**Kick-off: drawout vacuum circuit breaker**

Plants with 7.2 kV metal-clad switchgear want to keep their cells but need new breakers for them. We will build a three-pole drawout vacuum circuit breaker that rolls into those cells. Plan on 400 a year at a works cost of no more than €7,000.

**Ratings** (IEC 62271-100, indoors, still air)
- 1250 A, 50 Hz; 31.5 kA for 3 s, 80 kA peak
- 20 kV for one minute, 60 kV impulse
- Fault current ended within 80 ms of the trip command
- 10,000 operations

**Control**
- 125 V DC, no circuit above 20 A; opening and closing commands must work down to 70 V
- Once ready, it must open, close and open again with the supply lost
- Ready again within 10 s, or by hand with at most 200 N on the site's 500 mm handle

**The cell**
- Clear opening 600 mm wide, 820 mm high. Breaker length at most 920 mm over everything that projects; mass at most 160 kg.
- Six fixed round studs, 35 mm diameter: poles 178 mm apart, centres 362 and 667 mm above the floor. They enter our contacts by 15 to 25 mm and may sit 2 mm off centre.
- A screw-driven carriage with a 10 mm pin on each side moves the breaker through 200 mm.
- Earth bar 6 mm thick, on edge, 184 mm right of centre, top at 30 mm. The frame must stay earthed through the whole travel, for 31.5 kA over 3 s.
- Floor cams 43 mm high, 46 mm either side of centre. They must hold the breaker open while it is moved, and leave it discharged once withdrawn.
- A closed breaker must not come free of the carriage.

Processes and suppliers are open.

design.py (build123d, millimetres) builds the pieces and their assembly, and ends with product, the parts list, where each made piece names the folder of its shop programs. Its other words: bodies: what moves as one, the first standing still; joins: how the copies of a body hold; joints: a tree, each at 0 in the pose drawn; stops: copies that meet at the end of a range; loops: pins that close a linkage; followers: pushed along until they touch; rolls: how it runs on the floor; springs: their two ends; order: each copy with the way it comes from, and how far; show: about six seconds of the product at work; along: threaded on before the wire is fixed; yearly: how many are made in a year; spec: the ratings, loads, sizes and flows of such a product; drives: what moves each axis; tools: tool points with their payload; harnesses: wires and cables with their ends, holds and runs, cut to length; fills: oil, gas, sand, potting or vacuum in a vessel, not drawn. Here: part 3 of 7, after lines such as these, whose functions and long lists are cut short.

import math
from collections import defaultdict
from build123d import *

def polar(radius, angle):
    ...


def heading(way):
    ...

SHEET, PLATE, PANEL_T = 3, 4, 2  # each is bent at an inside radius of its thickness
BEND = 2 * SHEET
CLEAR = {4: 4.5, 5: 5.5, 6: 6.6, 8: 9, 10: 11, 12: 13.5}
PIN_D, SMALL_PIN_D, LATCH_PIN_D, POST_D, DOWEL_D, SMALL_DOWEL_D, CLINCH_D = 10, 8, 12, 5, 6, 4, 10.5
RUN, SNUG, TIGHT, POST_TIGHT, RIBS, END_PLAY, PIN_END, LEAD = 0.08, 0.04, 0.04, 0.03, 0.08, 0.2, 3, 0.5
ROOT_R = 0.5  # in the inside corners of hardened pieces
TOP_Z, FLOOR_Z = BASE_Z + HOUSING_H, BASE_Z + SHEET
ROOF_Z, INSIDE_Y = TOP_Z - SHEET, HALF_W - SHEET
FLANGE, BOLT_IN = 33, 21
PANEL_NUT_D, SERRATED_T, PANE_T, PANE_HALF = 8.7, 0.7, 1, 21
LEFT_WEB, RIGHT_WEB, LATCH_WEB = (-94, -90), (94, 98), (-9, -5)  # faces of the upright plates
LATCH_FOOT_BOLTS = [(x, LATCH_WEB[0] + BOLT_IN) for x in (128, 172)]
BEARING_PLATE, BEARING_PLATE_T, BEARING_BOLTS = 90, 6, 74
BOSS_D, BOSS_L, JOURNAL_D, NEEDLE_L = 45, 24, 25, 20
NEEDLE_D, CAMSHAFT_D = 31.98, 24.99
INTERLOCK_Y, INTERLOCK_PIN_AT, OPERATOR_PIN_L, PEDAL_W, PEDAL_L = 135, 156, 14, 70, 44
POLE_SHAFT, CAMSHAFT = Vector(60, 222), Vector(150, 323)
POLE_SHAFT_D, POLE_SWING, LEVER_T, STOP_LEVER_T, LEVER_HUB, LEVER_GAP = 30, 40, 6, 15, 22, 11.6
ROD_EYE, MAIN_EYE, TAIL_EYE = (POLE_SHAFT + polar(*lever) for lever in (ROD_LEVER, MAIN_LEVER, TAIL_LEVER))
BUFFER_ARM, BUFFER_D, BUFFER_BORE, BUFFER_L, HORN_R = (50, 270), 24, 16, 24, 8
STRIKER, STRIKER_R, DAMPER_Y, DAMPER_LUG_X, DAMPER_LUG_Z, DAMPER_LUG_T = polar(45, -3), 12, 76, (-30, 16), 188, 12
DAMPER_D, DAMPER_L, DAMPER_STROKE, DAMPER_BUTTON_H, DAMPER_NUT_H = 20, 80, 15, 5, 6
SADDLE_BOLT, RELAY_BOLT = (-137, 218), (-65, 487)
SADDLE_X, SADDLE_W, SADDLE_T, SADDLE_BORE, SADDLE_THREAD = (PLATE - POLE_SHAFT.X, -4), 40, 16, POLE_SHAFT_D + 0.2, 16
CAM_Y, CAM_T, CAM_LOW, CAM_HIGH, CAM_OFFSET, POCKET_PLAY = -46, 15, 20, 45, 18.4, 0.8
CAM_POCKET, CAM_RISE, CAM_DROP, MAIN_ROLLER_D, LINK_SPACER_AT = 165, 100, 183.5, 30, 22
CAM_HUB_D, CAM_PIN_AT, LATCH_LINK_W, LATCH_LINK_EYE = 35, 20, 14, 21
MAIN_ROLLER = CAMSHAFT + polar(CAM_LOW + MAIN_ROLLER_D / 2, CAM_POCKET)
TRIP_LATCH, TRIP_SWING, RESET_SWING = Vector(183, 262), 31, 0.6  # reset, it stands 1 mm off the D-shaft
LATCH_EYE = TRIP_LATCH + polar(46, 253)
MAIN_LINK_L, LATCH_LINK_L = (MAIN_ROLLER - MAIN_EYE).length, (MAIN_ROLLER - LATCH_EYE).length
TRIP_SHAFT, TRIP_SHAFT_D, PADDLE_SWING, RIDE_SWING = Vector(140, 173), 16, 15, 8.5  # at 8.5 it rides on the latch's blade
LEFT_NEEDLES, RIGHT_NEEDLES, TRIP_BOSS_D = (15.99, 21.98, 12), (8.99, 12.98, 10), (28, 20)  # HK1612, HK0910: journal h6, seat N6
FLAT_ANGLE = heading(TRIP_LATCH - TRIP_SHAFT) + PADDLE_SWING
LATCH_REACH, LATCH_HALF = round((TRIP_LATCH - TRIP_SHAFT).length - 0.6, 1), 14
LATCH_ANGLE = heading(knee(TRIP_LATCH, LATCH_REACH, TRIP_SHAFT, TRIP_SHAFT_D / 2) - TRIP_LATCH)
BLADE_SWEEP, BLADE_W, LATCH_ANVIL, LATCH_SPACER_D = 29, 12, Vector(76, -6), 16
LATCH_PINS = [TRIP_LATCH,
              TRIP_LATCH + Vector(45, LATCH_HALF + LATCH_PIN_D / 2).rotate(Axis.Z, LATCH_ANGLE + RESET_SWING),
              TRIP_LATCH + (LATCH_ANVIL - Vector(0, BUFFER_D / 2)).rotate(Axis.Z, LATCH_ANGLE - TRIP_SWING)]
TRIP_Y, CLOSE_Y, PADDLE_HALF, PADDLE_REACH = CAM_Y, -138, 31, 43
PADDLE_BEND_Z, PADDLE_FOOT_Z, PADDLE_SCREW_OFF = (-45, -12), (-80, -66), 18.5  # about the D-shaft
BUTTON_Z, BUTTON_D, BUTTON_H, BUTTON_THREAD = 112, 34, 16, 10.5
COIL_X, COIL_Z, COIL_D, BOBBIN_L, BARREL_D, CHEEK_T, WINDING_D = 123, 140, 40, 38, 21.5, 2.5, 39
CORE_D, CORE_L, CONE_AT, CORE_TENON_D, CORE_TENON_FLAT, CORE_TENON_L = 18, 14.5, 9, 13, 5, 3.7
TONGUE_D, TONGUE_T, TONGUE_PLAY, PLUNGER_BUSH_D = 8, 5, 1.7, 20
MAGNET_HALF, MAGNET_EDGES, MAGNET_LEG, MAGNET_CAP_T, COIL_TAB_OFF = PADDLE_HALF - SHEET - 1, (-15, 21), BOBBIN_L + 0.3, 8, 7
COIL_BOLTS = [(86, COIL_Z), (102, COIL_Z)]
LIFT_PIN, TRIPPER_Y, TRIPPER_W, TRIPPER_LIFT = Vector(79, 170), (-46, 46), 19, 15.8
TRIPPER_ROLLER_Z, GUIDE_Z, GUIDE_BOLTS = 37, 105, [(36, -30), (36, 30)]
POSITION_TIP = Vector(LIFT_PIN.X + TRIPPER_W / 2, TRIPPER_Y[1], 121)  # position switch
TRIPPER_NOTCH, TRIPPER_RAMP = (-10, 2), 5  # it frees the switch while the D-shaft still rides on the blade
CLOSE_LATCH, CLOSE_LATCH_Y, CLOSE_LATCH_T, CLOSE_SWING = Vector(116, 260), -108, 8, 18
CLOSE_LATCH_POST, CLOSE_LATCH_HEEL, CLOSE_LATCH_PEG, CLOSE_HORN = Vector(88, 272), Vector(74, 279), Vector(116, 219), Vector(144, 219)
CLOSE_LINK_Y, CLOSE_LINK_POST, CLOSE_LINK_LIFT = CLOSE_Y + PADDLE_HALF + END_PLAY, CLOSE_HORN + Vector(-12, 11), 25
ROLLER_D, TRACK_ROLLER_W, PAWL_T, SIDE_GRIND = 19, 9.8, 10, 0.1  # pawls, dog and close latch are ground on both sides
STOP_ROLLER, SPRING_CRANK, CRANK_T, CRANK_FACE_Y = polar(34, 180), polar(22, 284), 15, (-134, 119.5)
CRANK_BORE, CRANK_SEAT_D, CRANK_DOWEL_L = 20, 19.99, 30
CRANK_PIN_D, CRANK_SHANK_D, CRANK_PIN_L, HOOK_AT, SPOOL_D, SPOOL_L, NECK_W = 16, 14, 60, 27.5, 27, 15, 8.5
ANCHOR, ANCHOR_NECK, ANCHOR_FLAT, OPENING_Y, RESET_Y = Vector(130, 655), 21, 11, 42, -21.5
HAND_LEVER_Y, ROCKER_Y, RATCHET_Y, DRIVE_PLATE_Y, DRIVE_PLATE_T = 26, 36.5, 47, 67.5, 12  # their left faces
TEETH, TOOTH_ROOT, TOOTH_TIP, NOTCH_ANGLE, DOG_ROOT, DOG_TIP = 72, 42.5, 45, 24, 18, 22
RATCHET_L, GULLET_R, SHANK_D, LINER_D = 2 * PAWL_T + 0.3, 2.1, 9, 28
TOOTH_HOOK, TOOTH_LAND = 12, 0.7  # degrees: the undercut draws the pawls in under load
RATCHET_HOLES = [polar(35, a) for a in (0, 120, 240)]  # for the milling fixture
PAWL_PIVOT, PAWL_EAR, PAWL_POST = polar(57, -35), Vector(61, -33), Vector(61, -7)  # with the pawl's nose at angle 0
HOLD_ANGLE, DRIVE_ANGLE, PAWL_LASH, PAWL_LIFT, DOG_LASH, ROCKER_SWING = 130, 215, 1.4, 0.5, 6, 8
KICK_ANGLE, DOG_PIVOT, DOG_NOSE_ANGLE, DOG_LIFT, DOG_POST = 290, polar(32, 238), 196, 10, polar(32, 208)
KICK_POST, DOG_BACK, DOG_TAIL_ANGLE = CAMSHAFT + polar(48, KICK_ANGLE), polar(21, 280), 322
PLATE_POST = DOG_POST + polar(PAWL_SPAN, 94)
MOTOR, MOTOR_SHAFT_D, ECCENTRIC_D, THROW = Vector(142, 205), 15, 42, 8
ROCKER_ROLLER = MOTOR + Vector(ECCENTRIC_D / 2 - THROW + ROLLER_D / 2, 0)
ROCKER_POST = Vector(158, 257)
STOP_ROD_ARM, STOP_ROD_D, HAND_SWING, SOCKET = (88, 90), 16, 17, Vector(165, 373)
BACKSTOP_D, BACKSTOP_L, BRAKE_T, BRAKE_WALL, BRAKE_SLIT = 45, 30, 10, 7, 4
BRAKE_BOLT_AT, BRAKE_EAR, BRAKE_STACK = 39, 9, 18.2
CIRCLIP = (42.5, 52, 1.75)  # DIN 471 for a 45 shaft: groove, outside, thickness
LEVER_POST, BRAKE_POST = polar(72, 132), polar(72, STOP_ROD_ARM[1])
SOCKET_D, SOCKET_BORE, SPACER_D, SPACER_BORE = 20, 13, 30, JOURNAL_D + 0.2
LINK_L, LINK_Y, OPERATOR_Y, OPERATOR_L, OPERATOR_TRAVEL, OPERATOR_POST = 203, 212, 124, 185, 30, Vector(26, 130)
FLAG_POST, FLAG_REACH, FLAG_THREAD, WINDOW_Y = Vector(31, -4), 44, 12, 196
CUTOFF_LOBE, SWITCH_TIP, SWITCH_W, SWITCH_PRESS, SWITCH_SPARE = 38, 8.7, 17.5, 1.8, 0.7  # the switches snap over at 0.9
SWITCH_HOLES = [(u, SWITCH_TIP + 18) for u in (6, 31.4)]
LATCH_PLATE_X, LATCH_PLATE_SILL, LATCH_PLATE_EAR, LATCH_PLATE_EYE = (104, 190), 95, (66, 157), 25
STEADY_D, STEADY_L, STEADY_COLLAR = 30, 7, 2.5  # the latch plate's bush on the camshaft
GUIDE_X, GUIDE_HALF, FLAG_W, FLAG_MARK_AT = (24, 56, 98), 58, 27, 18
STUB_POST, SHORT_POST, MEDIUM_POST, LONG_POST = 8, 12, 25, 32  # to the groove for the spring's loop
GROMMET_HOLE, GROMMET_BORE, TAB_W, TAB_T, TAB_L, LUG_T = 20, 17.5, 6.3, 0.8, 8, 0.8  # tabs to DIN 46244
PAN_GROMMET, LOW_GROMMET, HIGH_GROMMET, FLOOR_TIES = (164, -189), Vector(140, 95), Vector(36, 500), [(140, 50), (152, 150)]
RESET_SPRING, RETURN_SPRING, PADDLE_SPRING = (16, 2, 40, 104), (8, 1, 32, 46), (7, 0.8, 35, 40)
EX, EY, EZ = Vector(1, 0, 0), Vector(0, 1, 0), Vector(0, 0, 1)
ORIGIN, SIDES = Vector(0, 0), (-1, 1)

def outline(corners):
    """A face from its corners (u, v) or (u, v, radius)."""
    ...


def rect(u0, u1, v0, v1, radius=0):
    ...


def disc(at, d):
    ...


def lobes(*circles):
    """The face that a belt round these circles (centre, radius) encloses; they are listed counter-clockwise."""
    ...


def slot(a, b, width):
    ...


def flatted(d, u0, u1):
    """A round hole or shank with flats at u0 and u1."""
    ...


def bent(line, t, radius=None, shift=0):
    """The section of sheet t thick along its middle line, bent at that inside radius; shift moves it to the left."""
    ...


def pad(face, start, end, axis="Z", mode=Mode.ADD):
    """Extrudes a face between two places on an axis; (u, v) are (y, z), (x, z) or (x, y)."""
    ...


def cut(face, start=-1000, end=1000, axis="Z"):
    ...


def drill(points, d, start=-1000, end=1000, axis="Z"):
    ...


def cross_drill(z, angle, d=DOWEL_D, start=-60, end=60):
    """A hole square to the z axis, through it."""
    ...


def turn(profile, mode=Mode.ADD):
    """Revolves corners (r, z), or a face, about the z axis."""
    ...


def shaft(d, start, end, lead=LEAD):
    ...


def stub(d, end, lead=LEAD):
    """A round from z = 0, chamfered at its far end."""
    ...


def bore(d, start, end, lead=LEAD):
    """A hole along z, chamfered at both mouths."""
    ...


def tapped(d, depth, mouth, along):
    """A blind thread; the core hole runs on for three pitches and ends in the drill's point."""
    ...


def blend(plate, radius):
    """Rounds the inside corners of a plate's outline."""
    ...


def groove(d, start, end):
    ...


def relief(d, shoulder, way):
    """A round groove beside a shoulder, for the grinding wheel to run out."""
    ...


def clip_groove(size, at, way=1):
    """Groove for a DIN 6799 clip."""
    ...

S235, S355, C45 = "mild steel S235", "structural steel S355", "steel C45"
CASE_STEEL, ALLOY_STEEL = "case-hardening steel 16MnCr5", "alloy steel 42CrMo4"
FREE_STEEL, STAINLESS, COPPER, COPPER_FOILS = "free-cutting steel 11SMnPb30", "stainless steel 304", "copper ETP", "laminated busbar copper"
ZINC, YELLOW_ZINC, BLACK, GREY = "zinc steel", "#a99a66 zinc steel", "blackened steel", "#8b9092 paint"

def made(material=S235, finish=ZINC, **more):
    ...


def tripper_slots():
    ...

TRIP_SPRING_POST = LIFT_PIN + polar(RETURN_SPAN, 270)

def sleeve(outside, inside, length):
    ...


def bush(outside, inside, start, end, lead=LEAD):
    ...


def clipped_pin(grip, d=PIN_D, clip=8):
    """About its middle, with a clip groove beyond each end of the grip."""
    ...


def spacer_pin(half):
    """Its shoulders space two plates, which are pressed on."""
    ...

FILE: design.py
@made(S355)
def make_stop_lever():
    """Its striker lands on the damper as the breaker opens; its horn meets the buffer when closed."""
    (reach, angle), half = BUFFER_ARM, STOP_LEVER_T / 2
    touch = 2 * math.degrees(math.asin((BUFFER_D / 2 + HORN_R) / 2 / reach))
    with BuildPart() as fork:
        pad(disc(ORIGIN, POLE_SHAFT_D + 2 * STOP_LEVER_T + 1), -half, half)
        pad(slot(polar(STRIKER_R + 2, 90), STRIKER, 2 * STRIKER_R), -half, half)
        pad(lobes((ORIGIN, HORN_R + 4), (polar(reach, angle - POLE_SWING - touch), HORN_R)), -half, half)
        blend(fork, 5)
        drill([polar(reach, angle - POLE_SWING)], BUFFER_D)
        drill([ORIGIN], POLE_SHAFT_D + 0.1)
    return fork.part


@made(S355)
def make_damper_lug():
    """About the damper, which is screwed in from below; tabbed into the right inner plate and welded."""
    (rear, front), wall, half = DAMPER_LUG_X, RIGHT_WEB[0] - DAMPER_Y, DAMPER_LUG_T / 2
    with BuildPart() as lug:
        pad(outline([(rear, wall), (-front, -front, front), (front, -front, front), (front, wall)]), -half, half)
        pad(Pos((rear + front) / 2, wall) * rect(-half, half, 0, PLATE - LEAD), -half, half)
        drill([ORIGIN], DAMPER_D)  # M20x1.5
    return lug.part


@made("rubber PU", "black rubber")
def make_buffer():
    return sleeve(BUFFER_D, BUFFER_BORE, BUFFER_L)


@made(FREE_STEEL)
def make_buffer_sleeve():
    return bush(BUFFER_BORE, 10.2, 0, BUFFER_L)


SADDLE_MOUTH = Vector(SADDLE_X[0], SADDLE_BOLT[1] - POLE_SHAFT.Y)


@made("bronze CuSn12", "bronze")
def make_shaft_saddle():
    """Backs the pole shaft against the main link's thrust."""
    with BuildPart() as saddle:
        pad(rect(*SADDLE_X, -SADDLE_W / 2, SADDLE_W / 2), -SADDLE_T / 2, SADDLE_T / 2)
        drill([ORIGIN], SADDLE_BORE)
        tapped(8, SADDLE_THREAD, SADDLE_MOUTH, EX)
    return saddle.part


def link(length, width, t, hole, spacer=None):
    with BuildPart() as bar:
        pad(slot(ORIGIN, (length, 0), width), -t / 2, t / 2)
        drill([ORIGIN, (length, 0)], hole)
        if spacer:
            drill([(spacer, 0)], SMALL_PIN_D)
    return bar.part


@made(S355)
def make_main_link():
    return link(MAIN_LINK_L, 22, PLATE, PIN_D, LINK_SPACER_AT)


@made(S355)
def make_latch_link():
    """Waisted to pass the cam's hub."""
    eyes = [ORIGIN, (LATCH_LINK_L, 0)]
    with BuildPart() as bar:
        pad(slot(*eyes, LATCH_LINK_W), -PLATE / 2, PLATE / 2)
        pad(Sketch([disc(at, LATCH_LINK_EYE) for at in eyes]), -PLATE / 2, PLATE / 2)
        blend(bar, 10)
        drill(eyes, PIN_D)
    return bar.part


@made()
def make_switch_link():
    return link(LINK_L, 16, SHEET, SMALL_PIN_D)


@made()
def make_cell_switch_operator():
    post = (OPERATOR_POST - TAIL_EYE).length
    with BuildPart() as bar:
        pad(slot(ORIGIN, (OPERATOR_L, 0), 20), -SHEET / 2, SHEET / 2)
        drill([ORIGIN, (INTERLOCK_PIN_AT, 0), (OPERATOR_L, 0)], SMALL_PIN_D)
        cut(slot((post - OPERATOR_TRAVEL, 0), (post + 2, 0), PIN_D + 0.3))
    return bar.part


SHORT_GRIP = LEVER_GAP + 2 * LEVER_T + 2 * END_PLAY
LINK_GRIP, RESET_GROOVE = SHORT_GRIP + 2 * (PLATE + END_PLAY), RESET_SPRING[1] + 2 * END_PLAY


@made(CASE_STEEL, BLACK)
def make_short_pin():
    return clipped_pin(SHORT_GRIP)


@made(C45)
def make_link_spacer():
    return spacer_pin(SHORT_GRIP / 2)


@made(CASE_STEEL, BLACK)
def make_link_pin():
    """Its long end takes the reset spring."""
    hook = RESET_Y - CAM_Y
    with BuildPart() as pin:
        shaft(PIN_D - RUN, -LINK_GRIP / 2 - PIN_END, hook + PIN_END)
        for side in SIDES:
            clip_groove(8, side * LINK_GRIP / 2, side)
        groove(7, hook - RESET_GROOVE / 2, hook + RESET_GROOVE / 2)
    return pin.part


LATCH_GRIP, LATCH_MID_Y = LATCH_WEB[1] - LEFT_WEB[0], (LATCH_WEB[1] + LEFT_WEB[0]) / 2
LATCH_BUFFER_L = LATCH_WEB[0] - LEFT_WEB[1] - 1


@made(CASE_STEEL, BLACK)
def make_latch_pin():
    return clipped_pin(LATCH_GRIP, LATCH_PIN_D, 9)


@made(CASE_STEEL, BLACK)
def make_reset_pin():
    """The trip latch comes home against it; its groove takes the reset spring."""
    hook = RESET_Y - LATCH_MID_Y
    with BuildPart() as pin:
        add(make_latch_pin())
        groove(9, hook - RESET_GROOVE / 2, hook + RESET_GROOVE / 2)
    return pin.part


@made("rubber PU", "black rubber")
def make_latch_buffer():
    """It takes the 4 J with which the tripped latch flies out."""
    return sleeve(BUFFER_D, LATCH_PIN_D, LATCH_BUFFER_L)


def latch_spacer(room):
    """The pair keeps the trip latch in the middle of the D-shaft's notch."""
    return bush(LATCH_SPACER_D, LATCH_PIN_D + 0.2, 0, room - CAM_T / 2 - LEAD)


@made(FREE_STEEL)
def make_left_latch_spacer():
    return latch_spacer(CAM_Y - LEFT_WEB[1])


@made(FREE_STEEL)
def make_right_latch_spacer():
    return latch_spacer(LATCH_WEB[0] - CAM_Y)


OPENING_LEVER_OFF = 20


@made(CASE_STEEL, BLACK)
def make_opening_pin():
    half = OPENING_LEVER_OFF + LEVER_T / 2
    with BuildPart() as pin:
        shaft(SHANK_D + TIGHT, -half, half)
        groove(7, -2.5, 2.5)
    return pin.part


@made()
def make_latch_plate():
    """Left face at y = 0. Its head rides on the camshaft, so that its 1.4 kN of the latch link's pull is set against the cam's load;
    the foot, tightened once the camshaft is in, takes only 0.3 kN, along the pan."""
    low, half, (rear, front), (ear, ear_top) = FLOOR_Z + 2 * PLATE, PLATE / 2, LATCH_PLATE_X, LATCH_PLATE_EAR
    back, edge, (pivot, _, stop), shoulder = rear - 6, front + 7, LATCH_PINS, 20
    with BuildPart() as plate:
        pad(outline([(rear, low), (front, low), (front, LATCH_PLATE_SILL), (edge, LATCH_PLATE_SILL + 7), (edge, pivot.Y), (back, stop.Y),
                     (back, ear_top, 4), (ear, ear_top, 4), (ear, GUIDE_Z + 5, 4), (rear, GUIDE_Z + 5)]), 0, PLATE, "Y")
        pad(lobes((CAMSHAFT, LATCH_PLATE_EYE), ((back + shoulder, stop.Y), shoulder), ((edge - shoulder, pivot.Y), shoulder)), 0, PLATE, "Y")
        pad(bent([(half, low + 1), (half, FLOOR_Z + half), (FLANGE + 1, FLOOR_Z + half)], PLATE), rear, front, "X")
        drill(LATCH_PINS, LATCH_PIN_D, axis="Y")
        drill([CAMSHAFT], STEADY_D, axis="Y")
        drill([TRIP_SHAFT], TRIP_BOSS_D[1], axis="Y")
        drill([TRIP_SPRING_POST], SMALL_PIN_D, axis="Y")
        drill([LOW_GROMMET], GROMMET_HOLE, axis="Y")
        drill([(LIFT_PIN.X + u, LIFT_PIN.Y - SMALL_PIN_D / 2 - v) for u, v in SWITCH_HOLES], 4, axis="Y")  # M4
        drill([(x, BOLT_IN) for x, _ in LATCH_FOOT_BOLTS], CLINCH_D)
    return plate.part


# ---------------------------------------------------------------- releases
@made(CASE_STEEL, BLACK)
def make_trip_latch():
    """A hatchet. Its radial face along x bears on the edge of the D-shaft; once tripped, the rim of its blade
    keeps that shaft turned, and the latch check switch open, until it is home again."""
    (anvil, edge, _), nose = LATCH_ANVIL, LATCH_REACH + 20
    heel, throat = polar(LATCH_REACH - BLADE_W, BLADE_SWEEP), polar(LATCH_REACH - BLADE_W - 1, 8)
    with BuildPart() as latch:
        pad(outline([(-LATCH_HALF, -LATCH_HALF, LATCH_HALF), (50, -LATCH_HALF, 10), (anvil - 12, edge, 10), (anvil + 8, edge, 3),
                     (anvil + 13, 0, 3), (nose, 0), polar(nose, BLADE_SWEEP), (heel.X, heel.Y, 4), (throat.X, throat.Y, 8),
                     (54, LATCH_HALF, 20), (-LATCH_HALF, LATCH_HALF, LATCH_HALF)]), -CAM_T / 2, CAM_T / 2)
        pad(disc(ORIGIN, 2 * LATCH_REACH), -CAM_T, CAM_T, mode=Mode.INTERSECT)
        drill([ORIGIN], LATCH_PIN_D)
        drill([(LATCH_EYE - TRIP_LATCH).rotate(Axis.Z, -LATCH_ANGLE)], PIN_D)
    return latch.part


TRIP_CHEEK_Y, PADDLE_FLAT, PADDLE_BORE = TRIP_Y + PADDLE_HALF - SHEET, 4.6, TRIP_SHAFT_D
RIGHT_BOSS_Y = [(sum(LATCH_WEB) + s * RIGHT_NEEDLES[2]) / 2 for s in SIDES]
TRIP_SHAFT_Y, D_NOTCH_Y = (CLOSE_Y - PADDLE_HALF - 4, RIGHT_BOSS_Y[1] + PIN_END), (CAM_Y - 10, CAM_Y + 10)
PADDLE_FLAT_Y = (TRIP_CHEEK_Y - 1.5, RIGHT_BOSS_Y[1])
TRIP_CLIPS = [(12, CLOSE_Y - PADDLE_HALF - END_PLAY, -1), (12, CLOSE_Y + PADDLE_HALF + END_PLAY, 1),
              (12, LEFT_WEB[0] - END_PLAY, -1), (9, TRIP_Y + PADDLE_HALF, 1), (6, RIGHT_BOSS_Y[1] + END_PLAY, 1)]


@made(CASE_STEEL, BLACK)
def make_trip_shaft():
    """z runs to the right; half of it is cut away where the trip latch passes, and a flat drives it from the trip lever."""
    with BuildPart() as bar:
        shaft(TRIP_SHAFT_D - RUN, TRIP_SHAFT_Y[0], LEFT_WEB[1])
        shaft(LEFT_NEEDLES[0], LEFT_WEB[0] - 1, TRIP_CHEEK_Y)
        shaft(LATCH_PIN_D - RUN, TRIP_CHEEK_Y - 1, RIGHT_BOSS_Y[0] - END_PLAY)
        shaft(RIGHT_NEEDLES[0], RIGHT_BOSS_Y[0] - 1, TRIP_SHAFT_Y[1])
        for clip in TRIP_CLIPS:
            clip_groove(*clip)
        cut(rect(0, TRIP_SHAFT_D, *D_NOTCH_Y, 2 * ROOT_R), axis="Y")
        cut(rect(PADDLE_FLAT, TRIP_SHAFT_D, *PADDLE_FLAT_Y, 2 * ROOT_R), axis="Y")
    return bar.part


def collared_boss(d, seat, length, collar):
    """Pressed into its plate up to the collar, which ends at z = 0."""
    with BuildPart() as boss:
        stub(d + TIGHT, length - collar)
        stub(d + 4, -collar)
        bore(seat, -collar, length - collar)
    return boss.part


@made(C45)
def make_left_trip_boss():
    return collared_boss(TRIP_BOSS_D[0], *LEFT_NEEDLES[1:], LEFT_NEEDLES[2] - PLATE)


@made(C45)
def make_right_trip_boss():
    return collared_boss(TRIP_BOSS_D[1], *RIGHT_NEEDLES[1:], LATCH_WEB[0] - RIGHT_BOSS_Y[0])


@made("bronze CuSn12", "bronze")
def make_steady_bush():
    """Greased, in the head of the latch plate."""
    return collared_boss(STEADY_D, JOURNAL_D + SNUG + TIGHT, STEADY_L, STEADY_COLLAR)


PADDLE_EDGE, RIGHT_CHEEK = PADDLE_HALF - BEND - 1, (PADDLE_HALF - SHEET, PADDLE_HALF, "Y")
PADDLE_SCREWS = [(s * PADDLE_SCREW_OFF, sum(PADDLE_FOOT_Z) / 2) for s in SIDES]


def paddle_blank(sides, foot, corner):
    """A push plate about the D-shaft, with a cheek on those sides; the magnet's plunger pulls it through the slot."""
    cheek, front, root, (low, high) = PADDLE_HALF - SHEET / 2, PADDLE_REACH + SHEET / 2, PADDLE_REACH - SHEET, PADDLE_BEND_Z
    pad(outline([(-PADDLE_EDGE, high), (-PADDLE_EDGE, foot, corner), (PADDLE_EDGE, foot, corner), (PADDLE_EDGE, high)]),
        PADDLE_REACH, PADDLE_REACH + SHEET, "X")
    for side in sides:
        pad(bent([(root - 1, side * cheek), (front, side * cheek), (front, 0)], SHEET), low, high)
        pad(outline([(root, low), (root, high), (8, 14, 14), (-14, 14, 13), (-14, -14, 13), (4, -14, 5), (16, low, 4)]),
            side * (PADDLE_HALF - SHEET), side * PADDLE_HALF, "Y")
    drill([(0, BUTTON_Z - TRIP_SHAFT.Y)], CLEAR[4], axis="X")
    cut(rect(-TONGUE_T / 2 - LEAD, TONGUE_T / 2 + LEAD, -38, -16.5, LEAD), axis="X")


def lift_arm():
    pad(slot(ORIGIN, LIFT_PIN - TRIP_SHAFT, 16), *RIGHT_CHEEK)
    drill([LIFT_PIN - TRIP_SHAFT], 6.1, *RIGHT_CHEEK)


@made()
def make_trip_lever():
    """It stays on the D-shaft's flat. Its foot passes under the magnet and carries the trip paddle."""
    cheek, front, root, (low, high) = PADDLE_HALF - SHEET / 2, PADDLE_REACH - SHEET / 2, PADDLE_REACH - BEND, PADDLE_FOOT_Z
    with BuildPart() as arm:
        pad(outline([(root, low), (root, PADDLE_BEND_Z[0], 10), (11, 14, 13), (-14, 14, 13), (-14, -6, 13), (root - 7, high, 10),
                     (root - 7, low)]), *RIGHT_CHEEK)
        pad(bent([(root - 1, cheek), (front, cheek), (front, -PADDLE_EDGE)], SHEET), low, high)
        lift_arm()
        cut(Rot(0, 0, FLAT_ANGLE) * flatted(LATCH_PIN_D, -LATCH_PIN_D, PADDLE_FLAT + 0.05), *RIGHT_CHEEK)
        drill(PADDLE_SCREWS, 4, axis="X")  # M4
    return arm.part


@made()
def make_trip_paddle():
    """Its cheek is a fork on the D-shaft: with two screws out it draws off forward, and the trip magnet follows it."""
    with BuildPart() as plate:
        paddle_blank([-1], PADDLE_FOOT_Z[0], 3)
        cut(slot((-PADDLE_BORE, 0), ORIGIN, PADDLE_BORE + 0.2), axis="Y")
        cut(rect(-PADDLE_BORE, -PADDLE_BORE / 4, -PADDLE_BORE, PADDLE_BORE), axis="Y")
        drill(PADDLE_SCREWS, CLEAR[4], axis="X")
    return plate.part

@made()
def make_close_paddle():
    with BuildPart() as plate:
        paddle_blank(SIDES, BUTTON_Z - BUTTON_D / 2 - TRIP_SHAFT.Y, 16)
        lift_arm()
        pad(slot(ORIGIN, CLOSE_HORN - TRIP_SHAFT, 16), *RIGHT_CHEEK)
        drill([ORIGIN], PADDLE_BORE, axis="Y")
        drill([CLOSE_HORN - TRIP_SHAFT], SHANK_D, *RIGHT_CHEEK)
    return plate.part


@made()
def make_lift_pin():
    hook = LATCH_WEB[1] + LONG_POST - TRIP_Y - PADDLE_HALF
    with BuildPart() as pin:
        shaft(SMALL_PIN_D, 0, 69)
        shaft(6, -SHEET, 1)
        groove(POST_D, hook - 4.5, hook + 4.5)
    return pin.part


def push_button():
    with BuildPart() as button:
        turn([(0, 0), (BUTTON_D / 2, 0), (BUTTON_D / 2, BUTTON_H, 3), (0, BUTTON_H)])
        tapped(4, BUTTON_THREAD, ORIGIN, EZ)
    return button.part


@made("acetal (POM)", "#c0281e plastic", folder="button")
def make_trip_button():
    return push_button()


@made("acetal (POM)", "#1e7a3c plastic", folder="button")
def make_close_button():
    return push_button()


PROP_H = CAMSHAFT.Y + STOP_ROLLER.Y - ROLLER_D / 2 - CLOSE_LATCH.Y


@made(CASE_STEEL, BLACK)
def make_close_latch():
    """A prop under the stop roller, its top an arc about the pivot; a tail for the close link, and a heel that rests on a post."""
    tail, half = CLOSE_LATCH_PEG - CLOSE_LATCH, CLOSE_LATCH_T / 2 - SIDE_GRIND
    with BuildPart() as latch:
        pad(lobes((ORIGIN, 11), (tail, 6)), -half, half)
        pad(lobes((ORIGIN, 11), (CLOSE_LATCH_HEEL - CLOSE_LATCH, 6)), -half, half)
        pad(outline([(7, 0), (3, PROP_H + 1), (-8, PROP_H + 1), (-9, 0)]), -half, half)
        pad(disc(ORIGIN, 2 * PROP_H), -half, half, mode=Mode.INTERSECT)
        blend(latch, 4)
        drill([ORIGIN], PIN_D)
        drill([CLOSE_LATCH_POST - CLOSE_LATCH, tail], POST_D)
    return latch.part


@made(S355)
def make_close_link():
    """Hinged on the close paddle, it hooks the close latch's peg. As the breaker closes, the pole shaft lifts its tail and unhooks it;
    it catches again only once the breaker is open and the paddle let go."""
    ride = POST_D / 2 + 0.1
    hook = CLOSE_LATCH_PEG.X - CLOSE_HORN.X - ride
    with BuildPart() as bar:
        pad(outline([(8.5, -8.5, 8), (8.5, 17, 8), (-20, 17, 10), (-52, 5, 2), (-52, -1.5, 2), (hook + 0.1, -2.5, 0.5),
                     (hook - 0.1, ride - 0.5, 0.5), (hook + 13, 4.8), (-8.5, 4.8, 2), (-8.5, -8.5, 8)]), -SHEET / 2, SHEET / 2)
        drill([ORIGIN], SMALL_PIN_D)
        drill([CLOSE_LINK_POST - CLOSE_HORN], POST_D)
    return bar.part


COIL_OFF = TRIP_Y - LEFT_WEB[1]


@made(S355)
def make_coil_bracket():
    """Its foot lies on y = 0; the coil's seat is x = 0, a plate in front of it. Two bolts from the open left bay hold both brackets,
    in nuts that are clinched into the trip magnet's."""
    middle, back, half = SHEET / 2, -PLATE - SHEET / 2, -MAGNET_EDGES[0]
    with BuildPart() as bracket:
        pad(bent([(COIL_BOLTS[0][0] - COIL_X - 10, middle), (back, middle), (back, COIL_OFF + 16)], SHEET), -half, half)
        drill([(x - COIL_X, z - COIL_Z) for x, z in COIL_BOLTS], PANEL_NUT_D, axis="Y")
        drill([(COIL_OFF, 0)], CLEAR[6], axis="X")
    return bracket.part


@made()
def make_magnet_frame():
    """The iron return round the coil, which stands on z = 0; its flatted hole keeps the core from turning."""
    leg, back = MAGNET_HALF - PLATE / 2, -PLATE / 2
    with BuildPart() as frame:
        pad(bent([(-leg, MAGNET_LEG), (-leg, back), (leg, back), (leg, MAGNET_LEG)], PLATE, 0.8 * PLATE), *MAGNET_EDGES, "Y")
        cut(Rot(0, 0, 90) * flatted(CORE_TENON_D + 0.2, -CORE_TENON_FLAT - 0.1, CORE_TENON_FLAT + 0.1))
    return frame.part


@made()
def make_magnet_cap():
    """Welded across the frame's legs on a mandrel, it leads the flux into the plunger."""
    half = MAGNET_HALF - PLATE / 2
    with BuildPart() as cap:
        pad(rect(-half, half, -PLUNGER_BUSH_D / 2 - MAGNET_CAP_T, MAGNET_EDGES[1], 1), 0, MAGNET_CAP_T)
        drill([ORIGIN], PLUNGER_BUSH_D)
    return cap.part


@made(FREE_STEEL)
def make_coil_core():
    """The plunger seats in its cone."""
    with BuildPart() as core:
        stub(CORE_TENON_D, -CORE_TENON_L)
        pad(disc(ORIGIN, CORE_D - 0.1), 0, CORE_L)
        turn([(0, CONE_AT), (3, CONE_AT), (3 + CORE_L - CONE_AT, CORE_L), (0, CORE_L)], Mode.SUBTRACT)
        for side in SIDES:
            cut(rect(-CORE_D, CORE_D, side * CORE_TENON_FLAT, side * CORE_D), -CORE_TENON_L, 0)
        drill([ORIGIN], 6)  # M6
    return core.part


def plunger_pin_at(swing):
    """How far from the coil's seat the plunger's cross pin lies on the paddle at that swing."""
    reach, lean = PADDLE_REACH + SHEET + (SMALL_DOWEL_D + RIBS) / 2, polar(1, swing)
    return TRIP_SHAFT.X - COIL_X + (reach - (TRIP_SHAFT.Y - COIL_Z) * lean.Y) / lean.X


PLUNGER_STROKE = round(plunger_pin_at(0) - plunger_pin_at(PADDLE_SWING), 1)
TONGUE_AT = (TRIP_SHAFT.X - COIL_X + PADDLE_REACH - TONGUE_PLAY, round(plunger_pin_at(0)) + 5)


@made(FREE_STEEL)
def make_coil_plunger():
    """At rest, about the coil's seat. It starts with 110 N at 70 V: 3.6 N m on the paddle, where the loaded D-shaft needs 1.7."""
    body, tip, (root, end) = (CORE_D - RUN) / 2, CONE_AT + PLUNGER_STROKE, TONGUE_AT
    with BuildPart() as plunger:
        turn([(0, tip), (3, tip), (body, tip + body - 3), (body, root - 2), (TONGUE_D / 2, root), (0, root)])
        shaft(TONGUE_D, root - 1, end)
        for side in SIDES:
            cut(rect(side * TONGUE_T / 2, side * CORE_D, -CORE_D, CORE_D), root, end)
        cross_drill(plunger_pin_at(0), 0, SMALL_DOWEL_D)
    return plunger.part


BOBBIN_BORE = [(0, 0), (CORE_D / 2, 0), (CORE_D / 2 + 0.4, BOBBIN_L), (0, BOBBIN_L)]
LUG_HALF, LUG_DROP, LUG_H = 13, 23, 2
COIL_TAB_Y = -round(math.sqrt((WINDING_D / 2) ** 2 - (COIL_TAB_OFF - TAB_W / 2) ** 2) + TAB_T / 2, 1)
COIL_TAB_SLOTS = [Pos(s * COIL_TAB_OFF, COIL_TAB_Y) * rect(-TAB_W / 2 - 0.1, TAB_W / 2 + 0.1, -0.5, 0.5) for s in SIDES]
COIL_TAB_KNEE, COIL_TAB_WAY = Vector(COIL_TAB_Y, -5), polar(1, 223)
COIL_TAB_TIP = COIL_TAB_KNEE + COIL_TAB_WAY * (TAB_L + 2)


@made("bakelite", "black plastic")
def make_coil_bobbin():
    """Phenolic, which stands the soldering. Its lug takes the two tabs, and keys it under the edge of the magnet frame."""
    barrel, draft, key = BARREL_D / 2, 2.2, MAGNET_EDGES[0] - END_PLAY
    lug = outline([(-LUG_HALF - 1, key, 1), (-LUG_HALF, -LUG_DROP, 2), (LUG_HALF, -LUG_DROP, 2), (LUG_HALF + 1, key, 1)])
    with BuildPart() as bobbin:
        pad(disc(ORIGIN, COIL_D), 0, BOBBIN_L)
        pad(lobes((ORIGIN, COIL_D / 2), *(((s * (LUG_HALF - 1), 3 - LUG_DROP), 3) for s in SIDES)), 0, CHEEK_T)
        pad(lug, -LUG_H, 0)
        turn([(barrel, CHEEK_T, 1), (COIL_D, CHEEK_T - draft), (COIL_D, BOBBIN_L - CHEEK_T + draft),
              (barrel, BOBBIN_L - CHEEK_T, 1)], Mode.SUBTRACT)
        turn(BOBBIN_BORE, Mode.SUBTRACT)
        cut(Sketch(COIL_TAB_SLOTS), -LUG_H, CHEEK_T)
    return bobbin.part


@made("copper winding", "copper")
def make_coil_winding():
    with BuildPart() as winding:
        turn(rect(BARREL_D / 2, WINDING_D / 2, CHEEK_T, BOBBIN_L - CHEEK_T, 1))
    return winding.part


@made("brass C260", "tin")
def make_coil_tab():
    """An end of the winding is soldered to its tail."""
    with BuildPart() as blade:
        pad(bent([(COIL_TAB_Y, 10), COIL_TAB_KNEE, COIL_TAB_TIP], TAB_T), -TAB_W / 2, TAB_W / 2, "X")
    return blade.part


@made()
def make_floor_tripper():
    """About its rollers; the shoulders stop on the pan and under the guide, and the notch's ramp works the position switch."""
    half, low, notch = TRIPPER_W / 2, FLOOR_Z - TRIPPER_ROLLER_Z, POSITION_TIP.Z - TRIPPER_ROLLER_Z
    high, top = GUIDE_Z - TRIPPER_LIFT - TRIPPER_ROLLER_Z, LIFT_PIN.Y - SMALL_PIN_D / 2 - TRIPPER_ROLLER_Z
    edge = [(half, -9, 9), (half, low), (half + 4, low), (half + 4, high), (half, high), (half, top, 1)]
    floor, (start, end) = half - SWITCH_PRESS, (notch + v for v in TRIPPER_NOTCH)
    with BuildPart() as tripper:
        pad(outline(edge + [(-u, v, *r) for u, v, *r in edge[::-1]]), -SHEET / 2, SHEET / 2)
        cut(outline([(half, start - TRIPPER_RAMP), (half, end + TRIPPER_RAMP), (floor, end, 4), (floor, start, 4)]))
        drill([ORIGIN], PIN_D)
    return tripper.part


@made()
def make_tripper_guide():
    middle, top, (heel, wall, tip) = SHEET / 2, GUIDE_Z - FLOOR_Z + SHEET / 2, GUIDE_X
    with BuildPart() as guide:
        pad(bent([(heel, middle), (wall, middle), (wall, top), (tip, top)], SHEET), -GUIDE_HALF, GUIDE_HALF, "Y")
        tripper_slots()
        drill(GUIDE_BOLTS, CLINCH_D)
    return guide.part


@made(CASE_STEEL, BLACK)
def make_roller():
    return bush(ROLLER_D, PIN_D, -PAWL_T / 2, PAWL_T / 2)


# ---------------------------------------------------------------- camshaft and charging gear
CRANK_MID_Y = (CRANK_FACE_Y[0] + CRANK_T / 2, CRANK_FACE_Y[1] - CRANK_T / 2)
DRIVE_PLATE_MID_Y, CRANK_DOWEL, PLATE_DOWEL = DRIVE_PLATE_Y + DRIVE_PLATE_T / 2, 25, 105
CROSS_PINS = [(CRANK_MID_Y[0], CRANK_DOWEL), (CAM_Y - CAM_PIN_AT, CAM_POCKET), (DRIVE_PLATE_MID_Y, PLATE_DOWEL), (CRANK_MID_Y[1], CRANK_DOWEL)]
CAM_HUB_END = CAM_Y - (LEFT_WEB[0] - BEARING_PLATE_T + BOSS_L) - END_PLAY


@made(CASE_STEEL, BLACK)
def make_camshaft():
    """z runs to the left."""
    with BuildPart() as bar:
        shaft(CRANK_SEAT_D, -CRANK_FACE_Y[1], -CRANK_FACE_Y[0], 1)
        shaft(CAMSHAFT_D, CRANK_T - CRANK_FACE_Y[1], -CRANK_T - CRANK_FACE_Y[0])
        for side, face in zip(SIDES, CRANK_FACE_Y):
            relief(CRANK_SEAT_D, side * CRANK_T - face, -side)
        for y, angle in CROSS_PINS:
            cross_drill(-y, angle)
    return bar.part


def cam_hub():
    hub, face = CAM_HUB_D / 2, CAM_T / 2
    turn([(0, 0), (hub + ROOT_R, 0), (hub + ROOT_R, face), (hub, face, ROOT_R), (hub, CAM_HUB_END - LEAD), (hub - LEAD, CAM_HUB_END),
          (0, CAM_HUB_END)])
    bore(JOURNAL_D, -face, CAM_HUB_END)


@made(CASE_STEEL, BLACK)
def make_closing_cam():
    """Pocket, rise and dwell. The dwell begins 48 degrees before bottom dead centre, and holds the breaker closed while the camshaft
    swings back and the springs are charged again. The pin goes right through the hub, beside the track, and is driven out with a punch;
    the hub's end keeps the left needle bearing in its boss."""
    crest, half = CAM_POCKET - CAM_RISE, CAM_T / 2
    start, end = polar(CAM_HIGH, CAM_DROP), polar(CAM_HIGH, crest)
    foot, back = polar(2 * CAM_OFFSET - CAM_HIGH, crest), polar(CAM_OFFSET, crest) + polar(CAM_HIGH - CAM_OFFSET, crest + 90)
    dwell = Face(Wire([Edge.make_line(foot, start), Edge.make_three_point_arc(start, polar(CAM_HIGH, 290), end), Edge.make_line(end, foot)]))
    rise = Face(Wire([Edge.make_three_point_arc(end, back, foot), Edge.make_line(foot, end)]))
    with BuildPart() as cam:
        pad(dwell, -half, half)
        pad(rise, -half, half)
        pad(outline([foot, start, MAIN_ROLLER - CAMSHAFT, polar(CAM_OFFSET, crest)]), -half, half)
        drill([MAIN_ROLLER - CAMSHAFT], MAIN_ROLLER_D + 2 * POCKET_PLAY)
        cam_hub()
        cross_drill(CAM_PIN_AT, CAM_POCKET)
    return cam.part


@made(ALLOY_STEEL, BLACK)
def make_spring_crank():
    """A dowel through the crank pin's shank keeps it in, and its flats square."""
    with BuildPart() as crank:
        pad(lobes((ORIGIN, 22), (STOP_ROLLER, 10), (SPRING_CRANK, 16)), -CRANK_T / 2, CRANK_T / 2)
        drill([ORIGIN], CRANK_BORE)
        drill([STOP_ROLLER], SHANK_D)
        drill([SPRING_CRANK], CRANK_SHANK_D)
        drill([(SPRING_CRANK.Y, 0)], SMALL_DOWEL_D, axis="X")
        cross_drill(0, CRANK_DOWEL)
    return crank.part


CRANK_PIN_END, CRANK_PIN_FLAT, CRANK_PIN_THREAD, SPOOL_GRIP = CRANK_PIN_L + SHEET - END_PLAY, 5, 12, SPOOL_L + END_PLAY


@made(ALLOY_STEEL, BLACK)
def make_crank_pin():
    with BuildPart() as pin:
        stub(CRANK_PIN_D - RUN, CRANK_PIN_END)
        shaft(CRANK_SHANK_D + TIGHT, -CRANK_T, 1)
        for side in SIDES:
            clip_groove(12, HOOK_AT + side * SPOOL_GRIP / 2, side)
            cut(rect(side * CRANK_PIN_FLAT, side * 10, -10, 10), CRANK_PIN_L, CRANK_PIN_END)
        tapped(6, CRANK_PIN_THREAD, EZ * CRANK_PIN_END, -EZ)
        cross_drill(-CRANK_T / 2, 0, SMALL_DOWEL_D)
    return pin.part


@made("bronze CuSn12", "bronze")
def make_spring_spool():
    """Lies in the closing spring's loop, so that the crank pin turns in greased bronze."""
    with BuildPart() as spool:
        shaft(SPOOL_D, -SPOOL_L / 2, SPOOL_L / 2)
        groove(ANCHOR_NECK, -NECK_W / 2, NECK_W / 2)
        bore(CRANK_PIN_D, -SPOOL_L / 2, SPOOL_L / 2)
    return spool.part


@made()
def make_cutoff_cam():
    """About the left crank pin."""
    with BuildPart() as cam:
        pad(lobes((ORIGIN, 12.5), (polar(CUTOFF_LOBE - 8, 90) - SPRING_CRANK, 8)), 0, SHEET)
        cut(flatted(CRANK_PIN_D + 0.1, -CRANK_PIN_FLAT - 0.05, CRANK_PIN_FLAT + 0.05))
    return cam.part


@made("aluminium 5052-H32", "yellow paint")
def make_spring_flag():
    """About the right crank pin; its face stands in the window when the springs are charged."""
    middle, face, axis = SHEET / 2, FLAG_REACH - SPRING_CRANK.X, -SPRING_CRANK.Y
    with BuildPart() as flag:
        pad(bent([(face - 12, middle), (face, middle), (face, 29)], SHEET, PLATE), axis - 11, axis + 11)
        pad(outline([(face - 11, axis - 11), (face - 11, axis + 11), (5, axis + 11, 5), (-13, 10, 10), (-13, -13, 12),
                     (12, -13, 12)]), 0, SHEET, "Y")
        cut(flatted(CRANK_PIN_D + 0.1, -CRANK_PIN_FLAT - 0.05, CRANK_PIN_FLAT + 0.05), axis="Y")
    return flag.part


def toothed(count, corners):
    """The outline of a wheel from one tooth's corners (radius, angle) or (radius, angle, rounding)."""
    return [(*tuple(polar(r, angle + 360 * k / count))[:2], *rounding) for k in range(count) for r, angle, *rounding in corners]


def tooth_flank(radius):
    """A point on the undercut flank of the tooth whose tip lies at angle 0."""
    return Vector(radius, (TOOTH_TIP - radius) * math.tan(math.radians(TOOTH_HOOK)))


RATCHET_TEETH = toothed(TEETH, [(TOOTH_ROOT - 0.3, heading(tooth_flank(TOOTH_ROOT - 0.3)), 0.25),
                                (TOOTH_TIP, 0), (TOOTH_TIP, TOOTH_LAND)])
NOTCH_ROOT = Vector(DOG_ROOT - 3, 0)
NOTCH_MOUTH = NOTCH_ROOT + (polar(DOG_TIP, NOTCH_ANGLE) - NOTCH_ROOT) * 1.5
HUB_NOTCH = Rot(0, 0, DOG_NOSE_ANGLE - DOG_LASH) * outline(
    [(p.X, p.Y, GULLET_R) for p in (NOTCH_ROOT, Vector(DOG_TIP + 4, 0), Vector(DOG_TIP + 4, NOTCH_MOUTH.Y), NOTCH_MOUTH)])


@made(CASE_STEEL, BLACK)
def make_ratchet_wheel():
    """Runs free on the camshaft: teeth for the pawls, and one notch in the hub for the dog, so that the discharged camshaft
    is free to turn back. z runs to the left."""
    with BuildPart() as wheel:
        pad(outline(RATCHET_TEETH), -PAWL_T, 0)
        pad(disc(ORIGIN, 2 * DOG_TIP), -RATCHET_L, -PAWL_T)
        cut(HUB_NOTCH, -RATCHET_L, -PAWL_T)
        fillet(wheel.faces().filter_by(Axis.Z).sort_by(Axis.Z)[1].inner_wires()[0].edges(), ROOT_R)
        bore(LINER_D, -RATCHET_L, 0)
        drill(RATCHET_HOLES, CLEAR[6])
    return wheel.part


@made(C45, BLACK)
def make_drive_plate():
    half = DRIVE_PLATE_T / 2
    with BuildPart() as plate:
        pad(disc(ORIGIN, 42), -half, half)
        pad(slot(ORIGIN, DOG_PIVOT, 20), -half, half)
        pad(slot(ORIGIN, PLATE_POST, 15), -half, half)
        blend(plate, 4)
        drill([ORIGIN], JOURNAL_D)
        drill([DOG_PIVOT], SHANK_D)
        drill([PLATE_POST], POST_D)
        cross_drill(0, PLATE_DOWEL)
    return plate.part


DOG_NOSE = [(polar(r, DOG_NOSE_ANGLE + angle) - DOG_PIVOT).rotate(Axis.Z, DOG_LIFT)
            for r, angle in ((DOG_TIP + 6, 39), (DOG_ROOT + 1, 3), (DOG_ROOT + 1, 0), (DOG_TIP + 5, 0))]


@made(CASE_STEEL, BLACK)
def make_drive_dog():
    """About its pivot, as the kick post holds it: tail down, nose clear of the hub. The post meets the tail's curved back at 345 degrees
    of the camshaft, with an arm of 14 to 21, and the nose is out at 355, past dead centre. Engaged, its belly lies on the hub."""
    half, back = PAWL_T / 2 - SIDE_GRIND, 2 * (KICK_POST - CAMSHAFT - DOG_BACK).length - PIN_D
    with BuildPart() as dog:
        pad(outline([-DOG_PIVOT, DOG_PIVOT, polar(90, DOG_TAIL_ANGLE) - DOG_PIVOT]), -half, half)
        pad(disc(DOG_BACK - DOG_PIVOT, back), -half, half, mode=Mode.INTERSECT)
        drill([-DOG_PIVOT], 2 * DOG_TIP + 6)
        pad(lobes((ORIGIN, 9), (DOG_POST - DOG_PIVOT, 6)), -half, half)
        pad(outline([*DOG_NOSE, DOG_POST - DOG_PIVOT, ORIGIN]), -half, half)
        blend(dog, 1)
        drill([ORIGIN], PIN_D)
        drill([DOG_POST - DOG_PIVOT], POST_D)
    return dog.part


@made(CASE_STEEL, BLACK)
def make_dog_pin():
    """Pressed into the drive plate up to its shoulder, at z = 0; the ratchet wheel keeps the dog on."""
    with BuildPart() as pin:
        stub(SHANK_D + TIGHT, -DRIVE_PLATE_T)
        stub(PIN_D - RUN, PAWL_T)
    return pin.part


PAWL_FACE = [tooth_flank(r) - Vector(0, 0.1) - PAWL_PIVOT for r in (TOOTH_ROOT + 0.3, 52)]


@made(CASE_STEEL, BLACK)
def make_pawl():
    belly, half = [Vector(p) - PAWL_PIVOT for p in ((41, -27), (TOOTH_TIP + 2, -5.2))], PAWL_T / 2 - SIDE_GRIND
    with BuildPart() as pawl:
        pad(lobes((ORIGIN, 9), (PAWL_EAR - PAWL_PIVOT, 5.5)), -half, half)
        pad(outline([*belly, *PAWL_FACE, Vector(54, -30) - PAWL_PIVOT]), -half, half)
        blend(pawl, 3)
        drill([ORIGIN], PIN_D)
        drill([PAWL_EAR - PAWL_PIVOT], POST_D)
    return pawl.part


@made(S355)
def make_rocker():
    pivot, post = (p.rotate(Axis.Z, DRIVE_ANGLE - PAWL_LASH) for p in (PAWL_PIVOT, PAWL_POST))
    roller, half = ROCKER_ROLLER - CAMSHAFT, PAWL_T / 2
    with BuildPart() as rocker:
        pad(disc(ORIGIN, LINER_D + 2 * PAWL_T), -half, half)
        pad(lobes((ORIGIN, 14), (pivot, 11), (post, 7)), -half, half)
        pad(lobes((ORIGIN, 17), (roller, 10)), -half, half)
        blend(rocker, 8)
        drill([ORIGIN], LINER_D)
        drill([pivot, roller], SHANK_D)
        drill([post, ROCKER_POST - CAMSHAFT], POST_D)
    return rocker.part


@made(S355)
def make_hand_lever():
    """Carries the holding pawl and the charging socket; a spring keeps the end of its slot on the stop rod.
    A stroke gains two teeth or three, wherever the motor has left the drive pawl."""
    (reach, rest), seat, half, hub = STOP_ROD_ARM, SOCKET - CAMSHAFT, PAWL_T / 2, LINER_D / 2 + PAWL_T
    with BuildSketch() as way:
        SlotArc(Edge.make_circle(reach, start_angle=rest - HAND_SWING, end_angle=rest), STOP_ROD_D + 0.5)
    with BuildPart() as arm:
        pad(outline([(-hub, -hub, hub - 1), (hub, -hub, hub - 1), (hub, 20, 10), (45, seat.Y - 16, 4), (45, 107, 20), (-19, 107, 18),
                     (-19, 70, 6), (-57, 60, 6), (-57, 45, 6), (-12, 40, 6), (-hub, 8, 10)]), -half, half)
        cut(rect(seat.X, 50, seat.Y - SOCKET_D / 2 - 0.1, seat.Y + SOCKET_D / 2 + 0.1))
        cut(way.sketch)
        drill([ORIGIN], LINER_D)
        drill([PAWL_PIVOT.rotate(Axis.Z, HOLD_ANGLE)], PIN_D)
        drill([PAWL_POST.rotate(Axis.Z, HOLD_ANGLE), LEVER_POST], POST_D)
    return arm.part


@made()
def make_charging_socket():
    return bush(SOCKET_D, SOCKET_BORE, 0, 33)


BACKSTOP_Y = HAND_LEVER_Y - END_PLAY - BACKSTOP_L
BRAKE_Y = BACKSTOP_Y + BACKSTOP_L / 2
SPACER_Y = (CAM_Y + CAM_T / 2, LATCH_WEB[0] - STEADY_COLLAR - LEAD)


@made(C45, BLACK)
def make_backstop_sleeve():
    """A brake drum on a roller clutch: the camshaft closes and charges freely, and takes the drum along when it swings back."""
    half, (floor, _, clip) = BACKSTOP_L / 2, CIRCLIP
    with BuildPart() as drum:
        shaft(BACKSTOP_D, -half, half)
        shaft(BACKSTOP_D + 4, -half, -BRAKE_T / 2 - END_PLAY)
        groove(floor, BRAKE_T / 2 + END_PLAY, BRAKE_T / 2 + END_PLAY + clip + 0.1)
        bore(NEEDLE_D, -half, half)
    return drum.part


def backstop_blank():
    rod, half = (STOP_ROD_ARM[0], 0), BRAKE_T / 2
    pad(lobes((ORIGIN, BACKSTOP_D / 2 + BRAKE_WALL), (rod, STOP_ROD_D / 2 + BRAKE_T + LEAD)), -half, half)
    pad(rect(-BRAKE_BOLT_AT - 8, 0, -BRAKE_EAR, BRAKE_EAR, 1), -half, half)
    drill([rod], STOP_ROD_D + 0.3)
    drill([(BRAKE_POST.length, 0)], POST_D)


@made("phosphor bronze", "bronze")
def make_backstop_arm():
    """Disc springs draw its slit eye onto the drum; it slips at 14 N m greased and 41 N m dry, and the clutch bears 66.
    From 12 N m the overrun camshaft stays on the cam's dwell as it falls back; up to 47 N m the springs run down after a trip-free close."""
    with BuildPart() as arm:
        backstop_blank()
        drill([ORIGIN], BACKSTOP_D)
        cut(rect(-2 * BACKSTOP_D, 0, -BRAKE_SLIT / 2, BRAKE_SLIT / 2))
        drill([(-BRAKE_BOLT_AT, 0)], CLEAR[6], axis="Y")
    return arm.part


@made()
def make_cam_spacer():
    return bush(SPACER_D, SPACER_BORE, 0, SPACER_Y[1] - SPACER_Y[0])


ECCENTRIC_HUB_D, ECCENTRIC_L, ECCENTRIC_PIN_AT = 24, 25, 17.5


@made(CASE_STEEL, BLACK)
def make_eccentric():
    with BuildPart() as eccentric:
        pad(disc((-THROW, 0), ECCENTRIC_D), 0, PAWL_T)
        pad(disc(ORIGIN, ECCENTRIC_HUB_D), PAWL_T, ECCENTRIC_L)
        fillet(eccentric.edges().filter_by_position(Axis.Z, PAWL_T, PAWL_T).sort_by(SortBy.RADIUS)[0], ROOT_R)
        drill([ORIGIN], MOTOR_SHAFT_D)
        cross_drill(ECCENTRIC_PIN_AT, 0)
    return eccentric.part


@made(C45)
def make_stop_rod():
    return clipped_pin(RIGHT_WEB[1] - LEFT_WEB[0], STOP_ROD_D, 12)


CLOSING_Y = (CRANK_FACE_Y[0] - HOOK_AT, CRANK_FACE_Y[1] + HOOK_AT)
ANCHOR_DOWEL_Y = (LEFT_WEB[0] - DOWEL_D / 2, RIGHT_WEB[1] + DOWEL_D / 2)


@made(C45)
def make_anchor_bar():
    """z runs to the right and y down; the flat keys it into the right inner plate."""
    with BuildPart() as bar:
        shaft(JOURNAL_D, CLOSING_Y[0] - 12, CLOSING_Y[1] + 12, 1)
        for y in (*CLOSING_Y, OPENING_Y):
            groove(ANCHOR_NECK, y - NECK_W / 2, y + NECK_W / 2)
        cut(rect(-JOURNAL_D, JOURNAL_D, ANCHOR_FLAT, JOURNAL_D), RIGHT_WEB[0] - 1)
        for y in ANCHOR_DOWEL_Y:
            cross_drill(y, 0)
    return bar.part


def journal(collar, length, d=PIN_D, play=RUN):
    """It stands on a plate whose face is z = 0; a clip keeps what turns on it."""
    stub(d - play, collar + length + PIN_END)
    if collar:
        pad(disc(ORIGIN, d + 5), 0, collar)
    clip_groove(d - 2, collar + length)


def stud(collar, length, shank_d, shank_l, play=RUN):
    """A journal that is pressed in up to its shoulder."""
    stub(shank_d + TIGHT, -shank_l)
    journal(collar, length, play=play)


PAWL_GAP, PAWL_JOURNAL, LINK_JOURNAL = 0.4, PAWL_T + END_PLAY, SHEET + 2 * END_PLAY
HOLD_COLLAR = RATCHET_Y - HAND_LEVER_Y - PAWL_T - 0.1
LATCH_COLLAR, LATCH_SHANK_L, FLAG_COLLAR = LEFT_WEB[0] - CLOSE_LATCH_Y - 0.1, 16, INSIDE_Y - LINK_Y - END_PLAY


@made(CASE_STEEL, BLACK)
def make_pawl_stud():
    with BuildPart() as pin:
        stud(0, PAWL_GAP + PAWL_JOURNAL, SHANK_D, PAWL_T, SNUG)
    return pin.part


@made(CASE_STEEL, BLACK)
def make_holding_stud():
    with BuildPart() as pin:
        stud(HOLD_COLLAR, PAWL_JOURNAL, PIN_D, PAWL_T)
        relief(PIN_D - RUN, HOLD_COLLAR, 1)
        relief(PIN_D + TIGHT, 0, -1)
    return pin.part


@made(CASE_STEEL, BLACK)
def make_latch_stud():
    """It holds the charged springs, so a nut draws its collar onto the plate."""
    shank = (SHANK_D + TIGHT) / 2
    with BuildPart() as pin:
        stud(LATCH_COLLAR, CLOSE_LATCH_T + END_PLAY, SHANK_D, PLATE - 1)
        turn([(0, 0), (shank, 0), (shank, LEAD - PLATE), (4, -PLATE), (0, -PLATE)])
        stub(8, -LATCH_SHANK_L, 1)  # M8
        relief(PIN_D - RUN, LATCH_COLLAR, 1)
        relief(SHANK_D + TIGHT, 0, -1)
    return pin.part


def headed_stud(grip):
    """Pressed in from behind its lever, whose face is z = 0."""
    seat, neck = (SHANK_D + TIGHT) / 2, (SMALL_PIN_D - RUN) / 2
    with BuildPart() as pin:
        stub(SMALL_PIN_D - RUN, LINK_JOURNAL + PIN_END)
        turn([(0, -grip), (seat, -grip), (seat, -LEAD), (neck, 0), (0, 0)])
        pad(disc(ORIGIN, SHANK_D + 3), -grip - 1.5, -grip)
        clip_groove(6, LINK_JOURNAL)
    return pin.part


@made(FREE_STEEL)
def make_link_stud():
    return headed_stud(LEVER_T)


@made(FREE_STEEL)
def make_flag_pin():
    return headed_stud(SHEET)


@made(FREE_STEEL)
def make_flag_stud():
    with BuildPart() as pin:
        journal(FLAG_COLLAR, LINK_JOURNAL, SMALL_PIN_D)
        tapped(6, FLAG_THREAD, ORIGIN, EZ)
    return pin.part


def spring_post(hook):
    with BuildPart() as post:
        shaft(POST_D + POST_TIGHT, 0, hook + PIN_END)
        groove(POST_D - 1.6, hook - 1, hook + 1)
    return post.part


@made(FREE_STEEL)
def make_stub_post():
    return spring_post(STUB_POST)
